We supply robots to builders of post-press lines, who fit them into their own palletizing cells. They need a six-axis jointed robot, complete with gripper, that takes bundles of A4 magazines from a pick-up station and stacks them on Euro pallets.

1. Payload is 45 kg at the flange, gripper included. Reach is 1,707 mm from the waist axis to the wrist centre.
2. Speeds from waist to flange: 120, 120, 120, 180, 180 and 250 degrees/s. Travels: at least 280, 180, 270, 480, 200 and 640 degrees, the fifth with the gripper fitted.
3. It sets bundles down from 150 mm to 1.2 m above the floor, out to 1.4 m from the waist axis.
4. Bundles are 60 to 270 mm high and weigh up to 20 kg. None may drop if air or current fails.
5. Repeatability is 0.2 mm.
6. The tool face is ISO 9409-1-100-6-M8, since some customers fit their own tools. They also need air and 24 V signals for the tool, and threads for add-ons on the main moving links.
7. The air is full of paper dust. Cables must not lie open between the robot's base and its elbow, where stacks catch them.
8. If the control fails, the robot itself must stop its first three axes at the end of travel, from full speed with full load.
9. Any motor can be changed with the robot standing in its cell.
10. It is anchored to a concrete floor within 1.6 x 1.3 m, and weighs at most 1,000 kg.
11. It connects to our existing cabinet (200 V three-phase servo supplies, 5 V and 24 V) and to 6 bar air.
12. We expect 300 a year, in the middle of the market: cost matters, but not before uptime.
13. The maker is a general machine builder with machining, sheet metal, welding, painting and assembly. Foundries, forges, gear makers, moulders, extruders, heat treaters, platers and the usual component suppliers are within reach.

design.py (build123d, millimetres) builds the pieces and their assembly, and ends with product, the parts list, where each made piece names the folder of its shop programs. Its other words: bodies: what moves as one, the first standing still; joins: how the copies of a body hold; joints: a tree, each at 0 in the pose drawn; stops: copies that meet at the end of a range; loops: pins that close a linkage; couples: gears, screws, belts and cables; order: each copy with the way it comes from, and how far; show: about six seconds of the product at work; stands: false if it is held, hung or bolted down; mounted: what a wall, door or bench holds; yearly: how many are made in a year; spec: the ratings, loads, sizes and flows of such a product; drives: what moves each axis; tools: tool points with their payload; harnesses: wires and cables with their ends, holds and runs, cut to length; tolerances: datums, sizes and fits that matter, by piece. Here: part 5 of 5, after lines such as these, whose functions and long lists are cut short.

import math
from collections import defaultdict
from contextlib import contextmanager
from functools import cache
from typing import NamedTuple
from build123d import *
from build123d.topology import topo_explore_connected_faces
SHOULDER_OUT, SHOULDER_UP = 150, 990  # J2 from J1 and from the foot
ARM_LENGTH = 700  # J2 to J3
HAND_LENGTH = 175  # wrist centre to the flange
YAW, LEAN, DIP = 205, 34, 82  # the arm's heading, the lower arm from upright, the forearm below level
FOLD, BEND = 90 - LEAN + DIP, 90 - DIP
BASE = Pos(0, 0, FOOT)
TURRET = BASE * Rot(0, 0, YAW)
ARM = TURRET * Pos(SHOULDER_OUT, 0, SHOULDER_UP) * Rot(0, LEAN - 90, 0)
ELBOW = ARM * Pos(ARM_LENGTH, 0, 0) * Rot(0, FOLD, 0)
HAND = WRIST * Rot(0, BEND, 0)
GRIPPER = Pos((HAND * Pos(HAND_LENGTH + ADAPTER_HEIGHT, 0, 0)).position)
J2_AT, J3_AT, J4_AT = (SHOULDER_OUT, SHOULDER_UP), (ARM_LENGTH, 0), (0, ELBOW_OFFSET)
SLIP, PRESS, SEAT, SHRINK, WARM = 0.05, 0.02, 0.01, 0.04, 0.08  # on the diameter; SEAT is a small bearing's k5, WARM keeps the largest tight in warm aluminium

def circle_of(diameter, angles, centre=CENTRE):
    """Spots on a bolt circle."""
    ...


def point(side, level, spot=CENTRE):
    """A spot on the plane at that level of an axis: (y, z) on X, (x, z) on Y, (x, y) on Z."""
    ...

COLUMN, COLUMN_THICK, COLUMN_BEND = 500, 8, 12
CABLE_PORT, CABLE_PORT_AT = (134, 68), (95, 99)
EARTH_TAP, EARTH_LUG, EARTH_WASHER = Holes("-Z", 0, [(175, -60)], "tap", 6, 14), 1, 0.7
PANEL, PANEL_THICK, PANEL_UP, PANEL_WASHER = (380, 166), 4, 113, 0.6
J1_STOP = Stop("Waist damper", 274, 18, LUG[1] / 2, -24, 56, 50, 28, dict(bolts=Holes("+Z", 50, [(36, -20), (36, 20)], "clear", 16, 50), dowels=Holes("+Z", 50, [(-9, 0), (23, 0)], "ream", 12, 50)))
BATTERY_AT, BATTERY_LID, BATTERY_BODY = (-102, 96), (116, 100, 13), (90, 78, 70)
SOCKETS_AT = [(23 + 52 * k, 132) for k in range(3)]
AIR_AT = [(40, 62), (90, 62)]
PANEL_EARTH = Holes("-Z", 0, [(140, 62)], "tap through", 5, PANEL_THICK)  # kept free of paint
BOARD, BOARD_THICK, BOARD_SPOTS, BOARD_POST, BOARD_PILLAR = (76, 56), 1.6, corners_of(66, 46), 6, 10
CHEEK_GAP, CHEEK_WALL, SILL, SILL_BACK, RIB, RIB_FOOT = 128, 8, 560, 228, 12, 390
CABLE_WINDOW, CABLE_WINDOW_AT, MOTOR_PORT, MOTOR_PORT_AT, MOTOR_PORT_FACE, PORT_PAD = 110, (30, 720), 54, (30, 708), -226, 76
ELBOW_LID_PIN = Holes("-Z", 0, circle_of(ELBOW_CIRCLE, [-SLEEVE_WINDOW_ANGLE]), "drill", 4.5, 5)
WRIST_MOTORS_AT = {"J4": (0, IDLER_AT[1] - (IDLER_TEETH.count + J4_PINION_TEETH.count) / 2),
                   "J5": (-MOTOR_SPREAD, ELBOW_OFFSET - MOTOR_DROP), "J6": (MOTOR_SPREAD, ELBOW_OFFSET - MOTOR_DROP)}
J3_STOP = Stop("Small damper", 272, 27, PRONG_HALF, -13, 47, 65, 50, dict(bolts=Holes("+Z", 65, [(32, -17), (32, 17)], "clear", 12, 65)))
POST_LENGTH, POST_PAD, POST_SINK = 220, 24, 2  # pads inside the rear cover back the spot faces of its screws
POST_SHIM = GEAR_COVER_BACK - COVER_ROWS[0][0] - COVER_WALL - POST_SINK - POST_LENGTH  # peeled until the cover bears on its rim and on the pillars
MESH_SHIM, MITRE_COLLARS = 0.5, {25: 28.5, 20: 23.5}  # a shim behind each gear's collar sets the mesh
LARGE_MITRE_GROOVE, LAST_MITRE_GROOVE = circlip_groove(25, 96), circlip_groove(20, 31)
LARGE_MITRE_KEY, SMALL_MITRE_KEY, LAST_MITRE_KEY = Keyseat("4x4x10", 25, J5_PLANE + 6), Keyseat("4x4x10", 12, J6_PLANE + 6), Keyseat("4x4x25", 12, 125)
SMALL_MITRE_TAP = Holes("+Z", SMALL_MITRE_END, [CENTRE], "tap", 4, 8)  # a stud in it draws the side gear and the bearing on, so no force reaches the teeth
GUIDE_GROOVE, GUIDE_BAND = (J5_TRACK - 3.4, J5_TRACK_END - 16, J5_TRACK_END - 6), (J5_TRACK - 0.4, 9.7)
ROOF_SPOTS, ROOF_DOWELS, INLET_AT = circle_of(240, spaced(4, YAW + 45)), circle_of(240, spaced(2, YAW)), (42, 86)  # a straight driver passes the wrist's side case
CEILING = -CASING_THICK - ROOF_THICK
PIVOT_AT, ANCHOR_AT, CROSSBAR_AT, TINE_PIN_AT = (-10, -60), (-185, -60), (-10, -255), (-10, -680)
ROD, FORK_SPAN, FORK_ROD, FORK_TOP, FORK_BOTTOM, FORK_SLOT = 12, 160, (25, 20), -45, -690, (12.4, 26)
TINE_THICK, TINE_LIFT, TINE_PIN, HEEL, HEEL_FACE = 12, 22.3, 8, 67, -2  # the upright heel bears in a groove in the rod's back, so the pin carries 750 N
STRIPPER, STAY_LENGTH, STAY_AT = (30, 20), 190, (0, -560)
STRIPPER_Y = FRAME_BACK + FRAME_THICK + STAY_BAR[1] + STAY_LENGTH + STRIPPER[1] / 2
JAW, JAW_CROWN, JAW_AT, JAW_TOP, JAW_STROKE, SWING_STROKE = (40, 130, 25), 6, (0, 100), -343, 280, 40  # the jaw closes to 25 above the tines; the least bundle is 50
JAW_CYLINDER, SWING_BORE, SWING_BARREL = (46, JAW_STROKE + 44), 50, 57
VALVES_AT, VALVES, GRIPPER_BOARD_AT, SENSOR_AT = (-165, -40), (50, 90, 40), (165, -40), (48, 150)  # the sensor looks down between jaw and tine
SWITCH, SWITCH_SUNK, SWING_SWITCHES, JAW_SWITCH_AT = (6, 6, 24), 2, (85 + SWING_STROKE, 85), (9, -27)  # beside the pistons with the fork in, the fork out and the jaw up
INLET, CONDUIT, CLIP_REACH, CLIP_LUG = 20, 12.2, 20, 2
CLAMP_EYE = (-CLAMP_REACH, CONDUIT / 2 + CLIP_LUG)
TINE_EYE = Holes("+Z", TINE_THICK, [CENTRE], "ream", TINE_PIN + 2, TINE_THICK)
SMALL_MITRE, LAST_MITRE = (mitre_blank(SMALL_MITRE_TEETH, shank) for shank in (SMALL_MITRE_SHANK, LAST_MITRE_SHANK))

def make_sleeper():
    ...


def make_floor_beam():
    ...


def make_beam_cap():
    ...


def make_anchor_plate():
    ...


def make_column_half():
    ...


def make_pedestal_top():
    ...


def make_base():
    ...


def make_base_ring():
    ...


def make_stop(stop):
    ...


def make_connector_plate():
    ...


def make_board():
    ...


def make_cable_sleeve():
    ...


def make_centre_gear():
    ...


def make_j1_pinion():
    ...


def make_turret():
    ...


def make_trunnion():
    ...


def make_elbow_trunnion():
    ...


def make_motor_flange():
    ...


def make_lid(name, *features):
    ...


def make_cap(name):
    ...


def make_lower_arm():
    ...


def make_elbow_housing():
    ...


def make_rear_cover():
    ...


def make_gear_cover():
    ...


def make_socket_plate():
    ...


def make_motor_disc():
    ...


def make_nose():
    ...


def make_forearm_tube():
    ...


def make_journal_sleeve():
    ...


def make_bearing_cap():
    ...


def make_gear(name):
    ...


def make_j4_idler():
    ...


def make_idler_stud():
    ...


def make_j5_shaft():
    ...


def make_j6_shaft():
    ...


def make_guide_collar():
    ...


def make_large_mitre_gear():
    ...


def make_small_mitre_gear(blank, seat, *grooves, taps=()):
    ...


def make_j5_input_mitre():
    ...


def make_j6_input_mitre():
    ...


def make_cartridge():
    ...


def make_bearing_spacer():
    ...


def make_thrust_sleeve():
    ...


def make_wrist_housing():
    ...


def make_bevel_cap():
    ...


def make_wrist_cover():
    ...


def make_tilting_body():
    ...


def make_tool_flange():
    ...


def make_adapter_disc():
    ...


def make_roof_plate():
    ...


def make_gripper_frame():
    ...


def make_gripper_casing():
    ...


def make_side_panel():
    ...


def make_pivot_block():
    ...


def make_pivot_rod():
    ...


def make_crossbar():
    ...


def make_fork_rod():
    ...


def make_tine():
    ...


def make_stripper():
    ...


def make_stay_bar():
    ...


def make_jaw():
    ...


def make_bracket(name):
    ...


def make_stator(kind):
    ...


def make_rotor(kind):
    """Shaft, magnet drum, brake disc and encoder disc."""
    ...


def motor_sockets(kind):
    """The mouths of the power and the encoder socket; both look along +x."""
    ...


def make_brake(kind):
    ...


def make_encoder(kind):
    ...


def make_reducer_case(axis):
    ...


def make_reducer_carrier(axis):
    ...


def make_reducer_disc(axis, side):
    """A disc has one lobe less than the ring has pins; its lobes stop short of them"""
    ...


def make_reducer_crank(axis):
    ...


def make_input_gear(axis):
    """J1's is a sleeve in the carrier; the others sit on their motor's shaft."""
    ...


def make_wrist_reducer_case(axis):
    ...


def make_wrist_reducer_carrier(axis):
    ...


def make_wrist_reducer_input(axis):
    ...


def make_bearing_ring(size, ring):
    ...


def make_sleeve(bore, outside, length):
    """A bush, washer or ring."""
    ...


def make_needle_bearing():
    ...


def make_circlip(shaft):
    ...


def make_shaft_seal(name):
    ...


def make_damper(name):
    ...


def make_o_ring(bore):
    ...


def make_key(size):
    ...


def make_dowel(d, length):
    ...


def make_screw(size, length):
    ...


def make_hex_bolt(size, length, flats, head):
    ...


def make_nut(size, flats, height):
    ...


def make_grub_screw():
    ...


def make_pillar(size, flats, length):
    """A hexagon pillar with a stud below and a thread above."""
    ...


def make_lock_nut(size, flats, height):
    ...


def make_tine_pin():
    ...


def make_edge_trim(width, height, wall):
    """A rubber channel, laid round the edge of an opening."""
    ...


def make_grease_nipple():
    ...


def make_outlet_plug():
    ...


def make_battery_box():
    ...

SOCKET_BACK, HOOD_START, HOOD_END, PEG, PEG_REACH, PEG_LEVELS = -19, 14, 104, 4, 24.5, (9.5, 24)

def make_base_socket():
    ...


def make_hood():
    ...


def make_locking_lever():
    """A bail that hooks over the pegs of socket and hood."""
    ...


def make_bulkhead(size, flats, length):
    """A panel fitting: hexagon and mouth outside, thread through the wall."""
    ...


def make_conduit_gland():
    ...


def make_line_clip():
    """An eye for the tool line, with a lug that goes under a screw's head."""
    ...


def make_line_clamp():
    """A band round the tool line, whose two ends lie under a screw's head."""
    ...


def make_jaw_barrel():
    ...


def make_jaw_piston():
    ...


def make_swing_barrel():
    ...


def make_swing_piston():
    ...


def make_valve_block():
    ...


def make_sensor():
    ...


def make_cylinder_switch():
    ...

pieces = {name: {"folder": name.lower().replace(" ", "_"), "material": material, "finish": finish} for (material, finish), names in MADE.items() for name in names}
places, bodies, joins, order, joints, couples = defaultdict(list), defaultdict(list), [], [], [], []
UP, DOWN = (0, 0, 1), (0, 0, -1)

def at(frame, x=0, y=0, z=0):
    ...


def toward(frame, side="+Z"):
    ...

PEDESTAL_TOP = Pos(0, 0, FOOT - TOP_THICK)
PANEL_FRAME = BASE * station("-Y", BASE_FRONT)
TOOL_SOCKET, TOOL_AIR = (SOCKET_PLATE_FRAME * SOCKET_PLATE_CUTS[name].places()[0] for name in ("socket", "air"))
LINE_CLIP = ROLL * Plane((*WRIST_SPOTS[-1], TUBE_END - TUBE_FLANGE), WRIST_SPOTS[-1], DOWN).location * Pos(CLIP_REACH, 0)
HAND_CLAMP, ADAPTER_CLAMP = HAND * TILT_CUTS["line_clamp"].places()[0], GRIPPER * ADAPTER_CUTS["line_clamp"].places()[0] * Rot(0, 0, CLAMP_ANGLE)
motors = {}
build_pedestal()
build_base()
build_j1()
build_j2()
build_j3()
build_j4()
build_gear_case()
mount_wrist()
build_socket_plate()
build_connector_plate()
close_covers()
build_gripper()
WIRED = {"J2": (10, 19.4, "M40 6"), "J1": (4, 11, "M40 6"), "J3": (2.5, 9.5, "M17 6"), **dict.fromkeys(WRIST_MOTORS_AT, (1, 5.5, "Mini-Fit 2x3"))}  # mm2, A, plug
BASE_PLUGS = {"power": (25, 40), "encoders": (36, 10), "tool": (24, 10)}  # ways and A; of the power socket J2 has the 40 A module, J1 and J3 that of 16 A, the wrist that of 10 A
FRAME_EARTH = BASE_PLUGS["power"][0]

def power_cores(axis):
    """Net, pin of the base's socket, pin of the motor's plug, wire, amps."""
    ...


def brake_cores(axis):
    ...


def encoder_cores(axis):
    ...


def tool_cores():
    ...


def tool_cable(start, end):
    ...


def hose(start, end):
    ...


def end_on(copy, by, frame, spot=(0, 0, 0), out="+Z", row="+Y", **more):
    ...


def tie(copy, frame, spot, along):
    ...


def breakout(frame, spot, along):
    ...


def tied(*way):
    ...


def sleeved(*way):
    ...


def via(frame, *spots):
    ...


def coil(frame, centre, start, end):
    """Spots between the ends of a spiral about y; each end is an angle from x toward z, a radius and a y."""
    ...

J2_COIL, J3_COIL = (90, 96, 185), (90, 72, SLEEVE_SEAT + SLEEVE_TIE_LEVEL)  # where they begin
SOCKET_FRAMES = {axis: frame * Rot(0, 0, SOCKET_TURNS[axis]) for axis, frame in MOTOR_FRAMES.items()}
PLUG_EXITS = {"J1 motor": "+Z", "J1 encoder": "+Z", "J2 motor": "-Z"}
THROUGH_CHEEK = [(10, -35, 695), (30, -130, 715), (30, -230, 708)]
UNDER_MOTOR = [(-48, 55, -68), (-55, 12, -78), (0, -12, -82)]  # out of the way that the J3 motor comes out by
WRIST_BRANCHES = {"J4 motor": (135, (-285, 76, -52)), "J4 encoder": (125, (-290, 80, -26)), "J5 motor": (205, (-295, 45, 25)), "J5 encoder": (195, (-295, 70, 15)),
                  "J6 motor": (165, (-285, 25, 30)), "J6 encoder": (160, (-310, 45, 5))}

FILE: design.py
def arm_harness():
    ends = {name: end_on("Connector plate-1", f"heavy-duty {ways}", PANEL_FRAME, (*spot, PANEL_THICK + SOCKET_BACK), "-Z", drawn=f"Base socket-{k}", keyed="coding pins", amps=amps)
            for k, ((name, (ways, amps)), spot) in enumerate(zip(BASE_PLUGS.items(), SOCKETS_AT), 1)}
    ends.update({"air": end_on("Air fitting-2", "fitting", PANEL_FRAME, (*AIR_AT[0], PANEL_THICK - 20), "-Z"), "battery": {"board": "Battery board-1", "ref": "J2"},
                 "earth": end_on("Panel earth screw-1", "ring M5", PANEL_FRAME, PANEL_EARTH.spots[0], "-X", "-Z"),
                 "tool out": end_on("Tool socket-1", "M12 12", TOOL_SOCKET, (0, 0, -20), "-Z"), "air out": end_on("Air fitting-1", "fitting", TOOL_AIR, (0, 0, -20), "-Z")})
    cables, wires = [tool_cable("tool", "tool out"), hose("air", "air out")], [["PE", f"power.{FRAME_EARTH}", "earth.1", "4 mm2 green-yellow flex 600 V"]]
    for k, (axis, (_, _, plug)) in enumerate(WIRED.items()):
        stator, frame = motors[axis][0], SOCKET_FRAMES[axis]
        power, encoder = motor_sockets(stator.split()[0])
        ends[f"{axis} motor"] = end_on(stator.replace("stator", "brake"), plug, frame, power, "+X", "+Z" if axis in WRIST_MOTORS_AT else "+Y", keyed="length of its branch")
        ends[f"{axis} encoder"] = end_on(stator.replace("stator", "encoder"), "Micro-Fit 2x3" if axis in WRIST_MOTORS_AT else "M12 8", frame, encoder, "+X", keyed="length of its branch")
        cables.append({"kind": "2x2x0.2 + 2x0.5 screened twisted-pair robot cable", "d": 5, "from": "encoders", "to": f"{axis} encoder", "cores": encoder_cores(axis)})
        for socket, cores in (("power", power_cores(axis)), ("tool", brake_cores(axis))):
            wires += [[net, f"{socket}.{a}", f"{axis} motor.{b}", f"{wire} flex 600 V", amps] for net, a, b, wire, amps in cores]
        wires += [["+6V", f"battery.{k + 1}", f"encoders.{6 * k + 6}", "AWG24 pink", 0.001], ["GND", f"battery.{k + 7}", f"encoders.{6 * k + 2}", "AWG24 black", 0.001]]
    for name, side in PLUG_EXITS.items():
        ends[name]["exit"] = toward(SOCKET_FRAMES[name[:2]], side)
    holds = {"base": tie("Base bracket-1", BASE, (0, -95, 132), "+Y"), "turret": tie("Turret bracket-1", TURRET, (1, 0, 610), "+Z"),
             "head": tie("Head bracket-1", TURRET, (SHOULDER_OUT - 16, J2_COIL[2], SHOULDER_UP + J2_COIL[1]), "+X"), "hub": tie("Hub bracket-1", ARM, (26, 38, 56), "+X"),
             "sleeve": tie("Elbow trunnion-1", ARM, (ARM_LENGTH, J3_COIL[2], J3_COIL[1]), "+X"), "elbow": tie("Elbow bracket-1", ELBOW, (10, 67, -55), "-X"),
             "duct": tie("Duct bracket-1", ELBOW, (-235, 74, -20), "-X")}
    runs = [tied("power", 215, *via(BASE, (5, -180, 95)), "base"), tied("encoders", 228, *via(BASE, (55, -170, 165)), "base"),
            tied("tool", 250, *via(BASE, (85, -170, 140)), "base"), ["air", 226, *via(BASE, (55, -170, 75)), "base"],
            tied("battery", 270, *via(BASE, (-80, -150, 80), (20, -150, 60), (75, -205, 95)), "encoders"),
            ["earth", 180, *via(BASE, (112, -255, 75), (60, -215, 95)), "power"],
            sleeved("base", 580, *via(BASE, (0, -25, 160), (0, 0, 240), (0, 0, 450)), "turret"),
            sleeved("turret", 470, *via(TURRET, (-15, -20, 710), (-110, -80, 770), (-215, -105, 745)), "J1 motor"),
            ["turret", 430, *via(TURRET, (-20, -5, 730), (-110, -40, 790), (-190, -65, 765)), "J1 encoder"],
            sleeved("turret", 605, *via(TURRET, *THROUGH_CHEEK, (45, -300, 820)), "J2 motor"),
            ["turret", 695, *via(TURRET, *THROUGH_CHEEK, (10, -370, 770), (25, -465, 855)), "J2 encoder"],
            sleeved("turret", 630, *via(TURRET, (10, 35, 690), (35, 130, 730), (45, 170, 830), (48, 175, 940), (48, 180, 1020), (80, 185, 1072)), "head"),
            sleeved("head", 780, *coil(TURRET, J2_AT, (*J2_COIL[:2], 210), (-225, 48, 200)), *coil(TURRET, J2_AT, (-180, 46, 195), (-540 - LEAN, 48, 38)), "hub"),
            sleeved("hub", 730, *via(ARM, (150, 68, 30), (250, 136, 10), (390, 155, 5), (560, 155, 38), (630, 149, 58)), "sleeve"),
            sleeved("sleeve", 860, *coil(ARM, J3_AT, (90, 64, J3_COIL[2]), (-430 - FOLD, 58, 67)), "elbow"),
            tied("elbow", 495, *via(ELBOW, *UNDER_MOTOR, (130, 5, -74), (195, 14, -42)), "J3 motor"),
            ["elbow", 450, *via(ELBOW, *UNDER_MOTOR, (100, 15, -70), (145, 38, -36)), "J3 encoder"],
            *[["elbow", length, *via(ELBOW, *UNDER_MOTOR, (170, -8, z)), name] for name, length, z in (("tool out", 440, -48), ("air out", 475, -30))],
            sleeved("elbow", 256, *via(ELBOW, (-85, 74, -42), (-160, 74, -32)), "duct"),
            *[tied("duct", length, *via(ELBOW, spot), name) for name, (length, spot) in WRIST_BRANCHES.items()]]
    return {"name": "Arm", "after": "Cover pillar-1", "ends": ends, "holds": holds, "runs": runs, "wires": wires, "cables": cables}


def battery_lead():
    box = PANEL_FRAME * Pos(*BATTERY_AT, PANEL_THICK)
    return {"name": "Battery", "after": "Battery board-1", "runs": [["box", 95, *via(box, (-62, -10, -80), (-45, -10, -102)), "board"]],
            "ends": {"box": end_on("Battery box-1", "lead", box, (-BATTERY_BODY[0] / 2, -10, -60), "-X", pitch=2), "board": {"board": "Battery board-1", "ref": "J1"}},
            "wires": [["VBAT", "box.1", "board.1", "AWG24 red", 0.001], ["GND", "box.2", "board.2", "AWG24 black", 0.001]]}


def floor_leads():
    """Three cables and two hoses hang from the base, and go through the pedestal into the floor duct to the cabinet."""
    def through(cores):
        return [[net, pin, pin, *wire] for axis in WIRED for net, pin, _, *wire in cores(axis) if net != "+6V"]

    earth = ["PE", str(FRAME_EARTH), str(FRAME_EARTH), "4 mm2 green-yellow", 0]  # the power cable's screen is clamped in the hood's gland
    cables = [{"kind": "4x10 + 5x4 + 4x2.5 + 12x1 screened servo cable", "d": 24, "cores": [*through(power_cores), earth]},
              {"kind": "12x2x0.5 twisted-pair cable, data pairs screened", "d": 15, "cores": through(encoder_cores)},
              {"kind": "24x0.5 cable", "d": 15, "cores": tool_cores() + through(brake_cores)}]
    leads = [(f"{name.capitalize()} cable", cable, end_on(f"Base socket-{k + 1}", f"heavy-duty {ways}", PANEL_FRAME, (x, z, PANEL_THICK + HOOD_END), drawn=f"Hood-{k + 1}", keyed="coding pins", amps=amps),
              [(x + 10, -470, 70), (85 + 0.7 * x, -480, -120), (115 + 0.5 * x, -430, -370), (95 + 0.5 * x, -340, -470)], (65 + 27 * k, -478))
             for k, ((name, (ways, amps)), cable, (x, z)) in enumerate(zip(BASE_PLUGS.items(), cables, SOCKETS_AT))]
    leads += [(name, hose("base", "cabinet"), end_on(f"Air fitting-{k + 2}", "fitting", PANEL_FRAME, (x, z, PANEL_THICK + 14)),
               [(x, -330, 20), (x + 30 + 50 * k, -310, -200), (x + 45, -300, -410)], (85 + 20 * k, -448)) for k, (name, (x, z)) in enumerate(zip(("Air hose", "Purge hose"), AIR_AT))]
    return [{"name": name, "ends": {"base": end, "cabinet": {"by": "open", "at": [x, z + 400, 0], "out": list(UP)}},
             "runs": [["base", 1160 if "cores" in cable else 970, *via(BASE, *way, (x, -245, z), (x, z + 360, z - 50)), "cabinet"]], "cables": [{**cable, "from": "base", "to": "cabinet"}]} for name, cable, end, way, (x, z) in leads]


def earth_lead():
    """Bonds the pedestal, and with it the base, to the cabinet's earth bar."""
    x, y = EARTH_TAP.spots[0]
    ends = {"stud": end_on("Earth screw-1", "ring M6", PEDESTAL_TOP, (x, y, 0), "-Y", "-Z"), "cabinet": {"by": "open", "at": [x, y - 90, 0], "out": list(UP)}}
    return {"name": "Earth lead", "after": "Column trim-1", "ends": ends, "runs": [["stud", 51, "mount", 690, *via(PEDESTAL_TOP, (x, y - 125, -60)), "cabinet"]],
            "holds": {"mount": {"by": "tape", "on": "Pedestal top-1", **breakout(PEDESTAL_TOP, (x, y - 60, -2.8), "-Y")}},
            "wires": [["PE", "stud.1", "cabinet.1", "6 mm2 green-yellow"]]}


VALVE_FRAME = GRIPPER * Pos(*VALVES_AT, CEILING)
STRIPPER_FRONT = STRIPPER_Y + STRIPPER[1] / 2


def taped(copy, spot, along):
    return {"by": "tape", "on": copy, **breakout(GRIPPER, spot, along)}

def tool_line():
    """Each axis of the wrist has a run of its own: a belly for J4, a loop for J5, and for J6 a spiral over the gripper's roof, of 0.5 to 2.5 turns."""
    belly = via(ELBOW, (540, 20, -70), (640, -20, -20), (630, -20, 80), (630, 25, 115))
    loop = via(HAND, (-80, 90, -60), (-35, 200, -140), (35, 295, -220), (100, 215, -250), (118, 110, -130))
    rows = [(110, 72), (140, 68), (160, 64), (172, 60), (177, 55), (180, 50), (177, 45), (170, 40), (152, 35), (135, 30), (113, 25)]  # radius and height
    spiral = via(GRIPPER, *[point("Z", z, circle_of(2 * radius, [YAW + 90 - 44 * k])[0]) for k, (radius, z) in enumerate(rows, 1)])
    clamps = {name: {"by": f"Line clamp-{k}", **breakout(place, point("Y", 0, CLAMP_EYE), "-Y")} for k, (name, place) in enumerate((("hand", HAND_CLAMP), ("adapter", ADAPTER_CLAMP)), 1)}
    return {"name": "Tool line",
            "ends": {"plug": end_on("Tool socket-1", "M12 12", TOOL_SOCKET, (0, 0, 14)), "air": end_on("Air fitting-1", "fitting", TOOL_AIR, (0, 0, 14)),
                     "board": {"board": "Gripper board-1", "ref": "J1", "fitted_in_place": True}, "valves": end_on("Valve block-1", "fitting", VALVE_FRAME, (0, VALVES[1] / 2, -28), "+Y", "+X")},
            "holds": {"mouth": breakout(ELBOW, (420, 0, -35), "+X"), "wrist": {"by": "Line clip-1", **breakout(LINE_CLIP, (0, 0, 6), "-Z")}, **clamps,
                      "gland": {"by": "Conduit gland-1", "at": at(GRIPPER, *INLET_AT, 4), "along": list(DOWN)}, "stripper": taped("Stripper-1", (0, STRIPPER_FRONT + 3.2, -105), "-X")},
            "runs": [["plug", 79, "mouth"], ["air", 120, "mouth"],
                     {"via": ["mouth", 600, *belly, "wrist", 860, *loop, "hand", 1450, *spiral, "adapter", 140, *via(GRIPPER, (0, 98, 40), (30, 92, 44)), "gland"], "cover": "white sleeve"},
                     ["gland", 275, *via(GRIPPER, (65, 68, -90), (145, 0, -95)), "board"], ["gland", 155, *via(GRIPPER, (50, 50, -85)), "stripper", 255, *via(GRIPPER, (-100, 50, -95), (-150, 70, -58)), "valves"]],
            "cables": [tool_cable("plug", "board"), hose("air", "valves")]}


def gripper_lead(name, start, end, cable, *way, **holds):
    """way: free lengths, spots and ties in turn."""
    run = ["a", *[at(GRIPPER, *item) if isinstance(item, tuple) else item for item in way], "b"]
    return {"name": name, "after": "Gripper board-1", "ends": {"a": start, "b": end}, "holds": holds, "runs": [run], "cables": [{**cable, "from": "a", "to": "b"}]}


def signal_cable(d, amps, *cores):
    return {"kind": f"{len(cores)}x0.14 cable", "d": d, "cores": [[net, str(k), str(k), colour, amps] for k, (net, colour) in enumerate(cores, 1)]}


def switch_lead(name, socket, piece, copy, *way):
    end = end_on(f"{piece}-{copy}", "lead", places[piece][copy - 1], (SWITCH[0], 0, 0), "+X", pitch=1.5)
    return gripper_lead(f"{name} lead", {"board": "Gripper board-1", "ref": socket, "keyed": "label"}, end, signal_cable(3, 0.01, (name.upper().replace(" ", "_"), "blue"), ("SENSOR", "brown")), *way)


def gripper_leads():
    beside = [end_on("Valve block-1", "fitting", VALVE_FRAME, (VALVES[0] / 2, y, -28), "+X") for y in (-36, -14)]
    below = [end_on("Valve block-1", "fitting", VALVE_FRAME, (x, 37, -VALVES[2]), "-Z") for x in (11, -11)]
    swing = [end_on("Swing cylinder-1", "fitting", places["Swing cylinder"][0], (-SWING_BARREL / 2, 0, z), "-X") for z in (70, 145)]
    jaw = [end_on("Jaw cylinder-1", "fitting", places["Jaw cylinder"][0], (-JAW_CYLINDER[0] / 2, 0, z), "-X") for z in (-14, 8 - JAW_CYLINDER[1])]
    return [
        gripper_lead("Valve lead", {"board": "Gripper board-1", "ref": "J2"}, end_on("Valve block-1", "lead", VALVE_FRAME, (0, -20, -62), "-Z", pitch=1.5),
                     signal_cable(4.5, 0.05, ("JAW", "white"), ("GND", "blue"), ("GND", "black"), ("SWING", "grey"), ("GRIPPED", "pink"), ("SENSOR", "brown")),
                     255, (130, 15, -130), "tie", 260, (-135, 10, -145), tie=taped("Stripper-1", (0, STRIPPER_FRONT + 2.5, -150), "-X")),
        gripper_lead("Sensor lead", {"board": "Gripper board-1", "ref": "J3"}, end_on("Bundle sensor-1", "lead", places["Bundle sensor"][0], (8, 0, -15), "+X", pitch=1.5),
                     signal_cable(4, 0.02, ("BUNDLE", "black"), ("GND", "blue"), ("SENSOR", "brown")),
                     135, (160, 0, -68), "tie", 135, tie=taped("Roof plate-1", (125, 52, CEILING - 2.5), "+Y")),
        switch_lead("Fork in", "J4", "Swing switch", 1, 240, (140, -75, -115), (80, -100, -145)),
        switch_lead("Fork out", "J5", "Swing switch", 2, 260, (160, -90, -105), (80, -128, -120)),
        switch_lead("Jaw up", "J6", "Jaw switch", 1, 260, (165, 30, -78), (90, 100, -45)),
        gripper_lead("Fork in hose", beside[0], swing[0], hose("a", "b"), 175, (-85, -105, -72)),
        gripper_lead("Fork out hose", beside[1], swing[1], hose("a", "b"), 205, (-84, -68, -106)),
        gripper_lead("Jaw down hose", below[0], jaw[0], hose("a", "b"), 230, (-125, 40, -100)),
        gripper_lead("Jaw up hose", below[1], jaw[1], hose("a", "b"), 250, (-100, 60, -130), "tie", 180, (-62, 100, -282), tie=tie("Jaw cylinder-1", GRIPPER, (-26.5, JAW_AT[1], -185), "-Z"))]


harnesses = [arm_harness(), battery_lead(), *floor_leads(), earth_lead(), tool_line(), *gripper_leads()]


def copies(piece, shape):
    return [place * shape for place in places[piece]]


if __name__ == "__main__":
    assembly = Compound(children=[
        *copies("Pedestal top", make_pedestal_top()),  # Pedestal top
        *copies("Column half", make_column_half()),  # Column half
        *copies("Sleeper", make_sleeper()),  # Sleeper
        *copies("Floor beam", make_floor_beam()),  # Floor beam
        *copies("Anchor plate", make_anchor_plate()),  # Anchor plate
        *copies("Beam cap", make_beam_cap()),  # Beam cap
        *copies("Earth lock washer", make_sleeve(6.4, 11, EARTH_WASHER)),  # Earth lock washer
        *copies("Earth screw", make_screw(6, 12)),  # Earth screw
        *copies("Column trim", make_edge_trim(*CABLE_PORT, COLUMN_THICK)),  # Column trim
        *copies("Base", make_base()),  # Base
        *copies("Washer M20", make_sleeve(21, 37, 3)),  # Washer M20
        *copies("Foot bolt", make_hex_bolt(20, 50, 30, 12.5)),  # Foot bolt
        *copies("Screw plug", make_hex_bolt(16, 12, 19, 8)),  # Screw plug
        *copies("Dowel 8x24", make_dowel(8, 24)),  # Dowel 8x24
        *copies("Base ring", make_base_ring()),  # Base ring
        *copies("Base bracket", make_bracket("Base bracket")),  # Base bracket
        *copies("Screw M4x12", make_screw(4, 12)),  # Screw M4x12
        *copies("Screw M10x35", make_screw(10, 35)),  # Screw M10x35
        *copies("Outlet plug", make_outlet_plug()),  # Outlet plug
        *copies("Dowel 12x30", make_dowel(12, 30)),  # Dowel 12x30
        *copies("J1 stop", make_stop(J1_STOP)),  # J1 stop
        *copies("Waist damper", make_damper("Waist damper")),  # Waist damper
        *copies("Screw M16x80", make_screw(16, 80)),  # Screw M16x80
        *copies("J1 case", make_reducer_case("J1")),  # J1 case
        *copies("J1 carrier", make_reducer_carrier("J1")),  # J1 carrier
        *copies("J1 first disc", make_reducer_disc("J1", -1)),  # J1 first disc
        *copies("J1 second disc", make_reducer_disc("J1", 1)),  # J1 second disc
        *copies("J1 crank", make_reducer_crank("J1")),  # J1 crank
        *copies("J1 input gear", make_input_gear("J1")),  # J1 input gear
        *copies("O-ring 306", make_o_ring(306)),  # O-ring 306
        *copies("Screw M12x40", make_screw(12, 40)),  # Screw M12x40
        *copies("Centre gear", make_centre_gear()),  # Centre gear
        *copies("Screw M6x30", make_screw(6, 30)),  # Screw M6x30
        *copies("61820 inner ring", make_bearing_ring("61820", "inner")),  # 61820 inner ring
        *copies("61820 outer ring", make_bearing_ring("61820", "outer")),  # 61820 outer ring
        *copies("O-ring 280", make_o_ring(280)),  # O-ring 280
        *copies("Cable sleeve", make_cable_sleeve()),  # Cable sleeve
        *copies("O-ring 76", make_o_ring(76)),  # O-ring 76
        *copies("Screw M4x10", make_screw(4, 10)),  # Screw M4x10
        *copies("Turret", make_turret()),  # Turret
        *copies("Grease nipple", make_grease_nipple()),  # Grease nipple
        *copies("Main stator", make_stator("Main")),  # Main stator
        *copies("Main rotor", make_rotor("Main")),  # Main rotor
        *copies("Main brake", make_brake("Main")),  # Main brake
        *copies("Main encoder", make_encoder("Main")),  # Main encoder
        *copies("Key 8x7x28", make_key("8x7x28")),  # Key 8x7x28
        *copies("O-ring 124", make_o_ring(124)),  # O-ring 124
        *copies("J1 pinion", make_j1_pinion()),  # J1 pinion
        *copies("End washer", make_sleeve(9, 36, 4)),  # End washer
        *copies("Screw M8x20", make_screw(8, 20)),  # Screw M8x20
        *copies("Screw M12x35", make_screw(12, 35)),  # Screw M12x35
        *copies("Turret bracket", make_bracket("Turret bracket")),  # Turret bracket
        *copies("Large damper", make_damper("Large damper")),  # Large damper
        *copies("Window trim", make_edge_trim(CABLE_WINDOW, CABLE_WINDOW, CHEEK_WALL)),  # Window trim
        *copies("Turret trim", make_edge_trim(MOTOR_PORT, MOTOR_PORT, CHEEK_WALL)),  # Turret trim
        *copies("Lower arm", make_lower_arm()),  # Lower arm
        *copies("Hub bracket", make_bracket("Hub bracket")),  # Hub bracket
        *copies("61828 inner ring", make_bearing_ring("61828", "inner")),  # 61828 inner ring
        *copies("61828 outer ring", make_bearing_ring("61828", "outer")),  # 61828 outer ring
        *copies("J2 case", make_reducer_case("J2")),  # J2 case
        *copies("J2 carrier", make_reducer_carrier("J2")),  # J2 carrier
        *copies("J2 first disc", make_reducer_disc("J2", -1)),  # J2 first disc
        *copies("J2 second disc", make_reducer_disc("J2", 1)),  # J2 second disc
        *copies("J2 crank", make_reducer_crank("J2")),  # J2 crank
        *copies("O-ring 240", make_o_ring(240)),  # O-ring 240
        *copies("O-ring 262", make_o_ring(262)),  # O-ring 262
        *copies("Screw M14x130", make_screw(14, 130)),  # Screw M14x130
        *copies("Motor flange", make_motor_flange()),  # Motor flange
        *copies("Screw M10x70", make_screw(10, 70)),  # Screw M10x70
        *copies("Trunnion", make_trunnion()),  # Trunnion
        *copies("Head bracket", make_bracket("Head bracket")),  # Head bracket
        *copies("J2 input gear", make_input_gear("J2")),  # J2 input gear
        *copies("Screw M8x25", make_screw(8, 25)),  # Screw M8x25
        *copies("Elbow housing", make_elbow_housing()),  # Elbow housing
        *copies("JU070 inner ring", make_bearing_ring("JU070", "inner")),  # JU070 inner ring
        *copies("JU070 outer ring", make_bearing_ring("JU070", "outer")),  # JU070 outer ring
        *copies("Elbow bracket", make_bracket("Elbow bracket")),  # Elbow bracket
        *copies("Motor disc", make_motor_disc()),  # Motor disc
        *copies("Screw M10x30", make_screw(10, 30)),  # Screw M10x30
        *copies("J3 case", make_reducer_case("J3")),  # J3 case
        *copies("J3 carrier", make_reducer_carrier("J3")),  # J3 carrier
        *copies("J3 first disc", make_reducer_disc("J3", -1)),  # J3 first disc
        *copies("J3 second disc", make_reducer_disc("J3", 1)),  # J3 second disc
        *copies("J3 crank", make_reducer_crank("J3")),  # J3 crank
        *copies("O-ring 142", make_o_ring(142)),  # O-ring 142
        *copies("O-ring 202", make_o_ring(202)),  # O-ring 202
        *copies("Screw M10x90", make_screw(10, 90)),  # Screw M10x90
        *copies("Reducer cap", make_cap("Reducer cap")),  # Reducer cap
        *copies("Screw M8x40", make_screw(8, 40)),  # Screw M8x40
        *copies("Elbow trunnion", make_elbow_trunnion()),  # Elbow trunnion
        *copies("Screw M6x16", make_screw(6, 16)),  # Screw M6x16
        *copies("Elbow stator", make_stator("Elbow")),  # Elbow stator
        *copies("Elbow rotor", make_rotor("Elbow")),  # Elbow rotor
        *copies("Elbow brake", make_brake("Elbow")),  # Elbow brake
        *copies("Elbow encoder", make_encoder("Elbow")),  # Elbow encoder
        *copies("Key 6x6x32", make_key("6x6x32")),  # Key 6x6x32
        *copies("O-ring 112", make_o_ring(112)),  # O-ring 112
        *copies("J3 input gear", make_input_gear("J3")),  # J3 input gear
        *copies("Screw M5x70", make_screw(5, 70)),  # Screw M5x70
        *copies("J3 stop", make_stop(J3_STOP)),  # J3 stop
        *copies("Small damper", make_damper("Small damper")),  # Small damper
        *copies("Screw M12x90", make_screw(12, 90)),  # Screw M12x90
        *copies("Nose", make_nose()),  # Nose
        *copies("J4 case", make_wrist_reducer_case("J4")),  # J4 case
        *copies("J4 carrier", make_wrist_reducer_carrier("J4")),  # J4 carrier
        *copies("J4 input sleeve", make_wrist_reducer_input("J4")),  # J4 input sleeve
        *copies("Screw M6x25", make_screw(6, 25)),  # Screw M6x25
        *copies("Forearm tube", make_forearm_tube()),  # Forearm tube
        *copies("Journal sleeve", make_journal_sleeve()),  # Journal sleeve
        *copies("61821 inner ring", make_bearing_ring("61821", "inner")),  # 61821 inner ring
        *copies("61821 outer ring", make_bearing_ring("61821", "outer")),  # 61821 outer ring
        *copies("Circlip 105", make_circlip(105)),  # Circlip 105
        *copies("Screw M6x55", make_screw(6, 55)),  # Screw M6x55
        *copies("Lip seal", make_shaft_seal("Lip seal")),  # Lip seal
        *copies("J5 shaft", make_j5_shaft()),  # J5 shaft
        *copies("6206 inner ring", make_bearing_ring("6206", "inner")),  # 6206 inner ring
        *copies("6206 outer ring", make_bearing_ring("6206", "outer")),  # 6206 outer ring
        *copies("J6 shaft", make_j6_shaft()),  # J6 shaft
        *copies("Guide collar", make_guide_collar()),  # Guide collar
        *copies("Guide band", make_sleeve(GUIDE_GROOVE[0], *GUIDE_BAND)),  # Guide band
        *copies("J5 shaft seal", make_shaft_seal("J5 shaft seal")),  # J5 shaft seal
        *copies("6806 inner ring", make_bearing_ring("6806", "inner")),  # 6806 inner ring
        *copies("6806 outer ring", make_bearing_ring("6806", "outer")),  # 6806 outer ring
        *copies("Key 4x4x10", make_key("4x4x10")),  # Key 4x4x10
        *copies("J4 wheel", make_gear("J4 wheel")),  # J4 wheel
        *copies("Idler stud", make_idler_stud()),  # Idler stud
        *copies("J4 idler", make_j4_idler()),  # J4 idler
        *copies("6202 inner ring", make_bearing_ring("6202", "inner")),  # 6202 inner ring
        *copies("6202 outer ring", make_bearing_ring("6202", "outer")),  # 6202 outer ring
        *copies("Washer M6", make_sleeve(6.4, 18, 1.6)),  # Washer M6
        *copies("Screw M6x12", make_screw(6, 12)),  # Screw M6x12
        *copies("J5 wheel", make_gear("J5 wheel")),  # J5 wheel
        *copies("J6 shaft seal", make_shaft_seal("J6 shaft seal")),  # J6 shaft seal
        *copies("J6 wheel", make_gear("J6 wheel")),  # J6 wheel
        *copies("Spacer ring", make_sleeve(12.1, 17, 2)),  # Spacer ring
        *copies("Dowel 6x20", make_dowel(6, 20)),  # Dowel 6x20
        *copies("Gear cover", make_gear_cover()),  # Gear cover
        *copies("6001 inner ring", make_bearing_ring("6001", "inner")),  # 6001 inner ring
        *copies("6001 outer ring", make_bearing_ring("6001", "outer")),  # 6001 outer ring
        *copies("Circlip 12", make_circlip(12)),  # Circlip 12
        *copies("Bearing cap", make_bearing_cap()),  # Bearing cap
        *copies("Duct bracket", make_bracket("Duct bracket")),  # Duct bracket
        *copies("Wrist stator", make_stator("Wrist")),  # Wrist stator
        *copies("Wrist rotor", make_rotor("Wrist")),  # Wrist rotor
        *copies("Wrist brake", make_brake("Wrist")),  # Wrist brake
        *copies("Wrist encoder", make_encoder("Wrist")),  # Wrist encoder
        *copies("Key 5x5x20", make_key("5x5x20")),  # Key 5x5x20
        *copies("O-ring 82", make_o_ring(82)),  # O-ring 82
        *copies("J4 pinion", make_gear("J4 pinion")),  # J4 pinion
        *copies("Screw M6x20", make_screw(6, 20)),  # Screw M6x20
        *copies("J5 pinion", make_gear("J5 pinion")),  # J5 pinion
        *copies("J6 pinion", make_gear("J6 pinion")),  # J6 pinion
        *copies("Pillar shim", make_sleeve(6.4, 12, POST_SHIM)),  # Pillar shim
        *copies("Cover pillar", make_pillar(6, 10, POST_LENGTH)),  # Cover pillar
        *copies("Wrist housing", make_wrist_housing()),  # Wrist housing
        *copies("6805 inner ring", make_bearing_ring("6805", "inner")),  # 6805 inner ring
        *copies("6805 outer ring", make_bearing_ring("6805", "outer")),  # 6805 outer ring
        *copies("Large mitre gear", make_large_mitre_gear()),  # Large mitre gear
        *copies("Mesh shim 25", make_sleeve(25.1, MITRE_COLLARS[25], MESH_SHIM)),  # Mesh shim 25
        *copies("Circlip 25", make_circlip(25)),  # Circlip 25
        *copies("Small mitre gear", make_small_mitre_gear(SMALL_MITRE, SMALL_MITRE_KEY, taps=[SMALL_MITRE_TAP])),  # Small mitre gear
        *copies("Mesh shim 20", make_sleeve(20.1, MITRE_COLLARS[20], MESH_SHIM)),  # Mesh shim 20
        *copies("6804 inner ring", make_bearing_ring("6804", "inner")),  # 6804 inner ring
        *copies("6804 outer ring", make_bearing_ring("6804", "outer")),  # 6804 outer ring
        *copies("Cartridge", make_cartridge()),  # Cartridge
        *copies("J5 input mitre", make_j5_input_mitre()),  # J5 input mitre
        *copies("Needle bearing", make_needle_bearing()),  # Needle bearing
        *copies("J6 input mitre", make_j6_input_mitre()),  # J6 input mitre
        *copies("Bevel cap", make_bevel_cap()),  # Bevel cap
        *copies("J5 case", make_wrist_reducer_case("J5")),  # J5 case
        *copies("J5 carrier", make_wrist_reducer_carrier("J5")),  # J5 carrier
        *copies("J5 input sleeve", make_wrist_reducer_input("J5")),  # J5 input sleeve
        *copies("Screw M5x25", make_screw(5, 25)),  # Screw M5x25
        *copies("Tilting body", make_tilting_body()),  # Tilting body
        *copies("Last mitre gear", make_small_mitre_gear(LAST_MITRE, LAST_MITRE_KEY, LAST_MITRE_GROOVE)),  # Last mitre gear
        *copies("16004 inner ring", make_bearing_ring("16004", "inner")),  # 16004 inner ring
        *copies("16004 outer ring", make_bearing_ring("16004", "outer")),  # 16004 outer ring
        *copies("Circlip 20", make_circlip(20)),  # Circlip 20
        *copies("Thrust sleeve", make_thrust_sleeve()),  # Thrust sleeve
        *copies("Key 4x4x25", make_key("4x4x25")),  # Key 4x4x25
        *copies("Bearing spacer", make_bearing_spacer()),  # Bearing spacer
        *copies("J6 case", make_wrist_reducer_case("J6")),  # J6 case
        *copies("J6 carrier", make_wrist_reducer_carrier("J6")),  # J6 carrier
        *copies("J6 input sleeve", make_wrist_reducer_input("J6")),  # J6 input sleeve
        *copies("Tool flange", make_tool_flange()),  # Tool flange
        *copies("J5 side pinion", make_gear("J5 side pinion")),  # J5 side pinion
        *copies("J5 side wheel", make_gear("J5 side wheel")),  # J5 side wheel
        *copies("J6 side pinion", make_gear("J6 side pinion")),  # J6 side pinion
        *copies("J6 side wheel", make_gear("J6 side wheel")),  # J6 side wheel
        *copies("Dowel 4x12", make_dowel(4, 12)),  # Dowel 4x12
        *copies("Wrist cover", make_wrist_cover()),  # Wrist cover
        *copies("Screw M4x40", make_screw(4, 40)),  # Screw M4x40
        *copies("Dowel 6x24", make_dowel(6, 24)),  # Dowel 6x24
        *copies("Line clip", make_line_clip()),  # Line clip
        *copies("Socket plate", make_socket_plate()),  # Socket plate
        *copies("Tool socket", make_bulkhead(16, 19, 20)),  # Tool socket
        *copies("Air fitting", make_bulkhead(14, 17, 20)),  # Air fitting
        *copies("Connector plate", make_connector_plate()),  # Connector plate
        *copies("Battery box", make_battery_box()),  # Battery box
        *copies("Battery board", make_board()),  # Battery board
        *copies("Screw M3x8", make_screw(3, 8)),  # Screw M3x8
        *copies("Base socket", make_base_socket()),  # Base socket
        *copies("Screw M4x8", make_screw(4, 8)),  # Screw M4x8
        *copies("Fitting nut", make_nut(14, 17, 4)),  # Fitting nut
        *copies("Panel lock washer", make_sleeve(5.3, 10, PANEL_WASHER)),  # Panel lock washer
        *copies("Panel earth screw", make_screw(5, 6)),  # Panel earth screw
        *copies("Screw M5x12", make_screw(5, 12)),  # Screw M5x12
        *copies("Hood", make_hood()),  # Hood
        *copies("Locking lever", make_locking_lever()),  # Locking lever
        *copies("Shoulder cap", make_lid("Shoulder cap")),  # Shoulder cap
        *copies("O-ring 207", make_o_ring(207)),  # O-ring 207
        *copies("Elbow cap", make_lid("Elbow cap", ELBOW_LID_PIN)),  # Elbow cap
        *copies("O-ring 165", make_o_ring(165)),  # O-ring 165
        *copies("Rear cover", make_rear_cover()),  # Rear cover
        *copies("Screw M10x12", make_screw(10, 12)),  # Screw M10x12
        *copies("Screw M8x10", make_screw(8, 10)),  # Screw M8x10
        *copies("Dowel 8x20", make_dowel(8, 20)),  # Dowel 8x20
        *copies("Adapter disc", make_adapter_disc()),  # Adapter disc
        *copies("Roof plate", make_roof_plate()),  # Roof plate
        *copies("Crossbar", make_crossbar()),  # Crossbar
        *copies("Swing cylinder", make_swing_barrel()),  # Swing cylinder
        *copies("Swing piston", make_swing_piston()),  # Swing piston
        *copies("Swing switch", make_cylinder_switch()),  # Swing switch
        *copies("Fork rod", make_fork_rod()),  # Fork rod
        *copies("Pivot rod", make_pivot_rod()),  # Pivot rod
        *copies("Grub screw", make_grub_screw()),  # Grub screw
        *copies("Dowel 12x50", make_dowel(12, 50)),  # Dowel 12x50
        *copies("Pivot block", make_pivot_block()),  # Pivot block
        *copies("Pivot bush", make_sleeve(ROD + SLIP, 14, 15)),  # Pivot bush
        *copies("Tine", make_tine()),  # Tine
        *copies("Tine bush", make_sleeve(TINE_PIN, TINE_EYE.size, TINE_THICK)),  # Tine bush
        *copies("Tine pin", make_tine_pin()),  # Tine pin
        *copies("Tine nut", make_lock_nut(6, 10, 7)),  # Tine nut
        *copies("Stripper", make_stripper()),  # Stripper
        *copies("Stripper stay", make_pillar(6, 10, STAY_LENGTH)),  # Stripper stay
        *copies("Jaw cylinder", make_jaw_barrel()),  # Jaw cylinder
        *copies("Jaw piston", make_jaw_piston()),  # Jaw piston
        *copies("Jaw switch", make_cylinder_switch()),  # Jaw switch
        *copies("Jaw", make_jaw()),  # Jaw
        *copies("Valve block", make_valve_block()),  # Valve block
        *copies("Bundle sensor", make_sensor()),  # Bundle sensor
        *copies("Board pillar", make_pillar(3, 5.5, BOARD_PILLAR)),  # Board pillar
        *copies("Gripper board", make_board()),  # Gripper board
        *copies("Screw M3x6", make_screw(3, 6)),  # Screw M3x6
        *copies("Gripper frame", make_gripper_frame()),  # Gripper frame
        *copies("Stay bar", make_stay_bar()),  # Stay bar
        *copies("Screw M6x40", make_screw(6, 40)),  # Screw M6x40
        *copies("Gripper casing", make_gripper_casing()),  # Gripper casing
        *copies("Side panel", make_side_panel()),  # Side panel
        *copies("Lock nut", make_lock_nut(4, 7, 5)),  # Lock nut
        *copies("Conduit gland", make_conduit_gland()),  # Conduit gland
        *copies("Gland nut", make_nut(INLET, 26, 5)),  # Gland nut
        *copies("Line clamp", make_line_clamp()),  # Line clamp
    ])

DRIVES = {"J1": (1300, 3900, 120), "J2": (2450, 5600, 120), "J3": (1040, 2600, 120), "J4": (220, 600, 180), "J5": (210, 500, 180), "J6": (140, 330, 250)}  # N m rated and peak, degrees a second
CARRIED = {"J5": {"with": "J4"}, "J6": {"with": "J5"}}  # their shafts pass through the axes before them; J6's motor turns with J4 as well
# The ranges are the bare arm's. With this gripper the controller keeps J5 within 114 degrees each way, and the gripper off the arm and the floor.
product = {
    "name": "Six-axis palletizing robot with fork gripper",
    "yearly": 300,
    "pieces": pieces,
    "bodies": dict(bodies),
    "joins": joins,
    "joints": joints,
    "couples": couples,
    "loops": [{"between": ["swing piston", "fork"], "at": at(GRIPPER, 0, *CROSSBAR_AT), "axis": [1, 0, 0]}],
    "stops": [*[{"joint": f"tine {k}", "at": angle, "between": [f"Tine-{k}", f"Fork rod-{k}"]} for k in (1, 2) for angle in (0, TINE_LIFT)],
              *[{"joint": "jaw", "at": end, "between": ["Jaw piston-1", "Jaw cylinder-1"]} for end in (0, JAW_STROKE)],
              *[{"joint": "swing", "at": end, "between": ["Swing piston-1", "Swing cylinder-1"]} for end in (-SWING_STROKE, 0)]],
    "drives": [*[{"joint": axis, "by": motors[axis], "rated": rated, "peak": peak, "speed": speed, "brake": True, **CARRIED.get(axis, {})} for axis, (rated, peak, speed) in DRIVES.items()],
               {"joint": "jaw", "by": ["Jaw cylinder-1", "Jaw piston-1"], "rated": 400, "peak": 480, "speed": 400},  # at 5 and 6 bar
               {"joint": "swing", "by": ["Swing cylinder-1", "Swing piston-1"], "rated": 820, "peak": 990, "speed": 200}],  # pulling; it pushes the fork in with a fifth more
    "tools": [{"on": "Tool flange-1", "at": at(HAND, HAND_LENGTH), "payload_kg": 45}],
    # Each pair is bolted up, and its dowel holes are reamed through both
    "tolerances": {"together": [["Base", "Base ring"], ["Base ring", "J1 stop"], ["Elbow housing", "Gear cover"], ["Forearm tube", "Wrist housing"], ["Wrist housing", "Wrist cover"]]},
    "harnesses": harnesses,
    "order": order,
    "show": [
        {"move": {"swing": -SWING_STROKE}, "seconds": 0.4},
        {"move": {"J2": -22, "J3": -8, "J5": 30}, "seconds": 0.7},
        {"move": {"J1": -115, "J4": 15, "J6": -60}, "seconds": 1.5},
        {"move": {"J2": 8, "J3": -28, "J4": 0, "J5": 20, "J6": -115}, "seconds": 0.7},
        {"move": {"swing": 0, "jaw": 180}, "seconds": 0.7},
        {"move": {"J2": -22, "J3": -8, "J4": -15, "J5": 30}, "seconds": 0.7},
        {"move": {"J1": 0, "J4": 0, "J6": 0}, "seconds": 1.5},
        {"move": {"J2": 0, "J3": 0, "J5": 0, "jaw": 0}, "seconds": 0.8}],
    "stands": False,
    "mounted": [f"Anchor plate-{k}" for k in range(1, 5)],
    "spec": {"grams": 850000,
             "loads": [{"on": "Tool flange-1", "newtons": 440, "way": list(DOWN)}, {"on": "Stripper-1", "newtons": 220, "way": [0, -1, 0], "at": at(GRIPPER, 0, STRIPPER_FRONT, TINE_PIN_AT[1] + 20)},
                       *[{"on": f"Tine-{k}", "newtons": 360, "way": list(DOWN)} for k in (1, 2)]],  # the payload, the bundle's drag, and its weight with the jaw's force
             "mates": [["Tool flange-1", "PCD 100"]]},
}
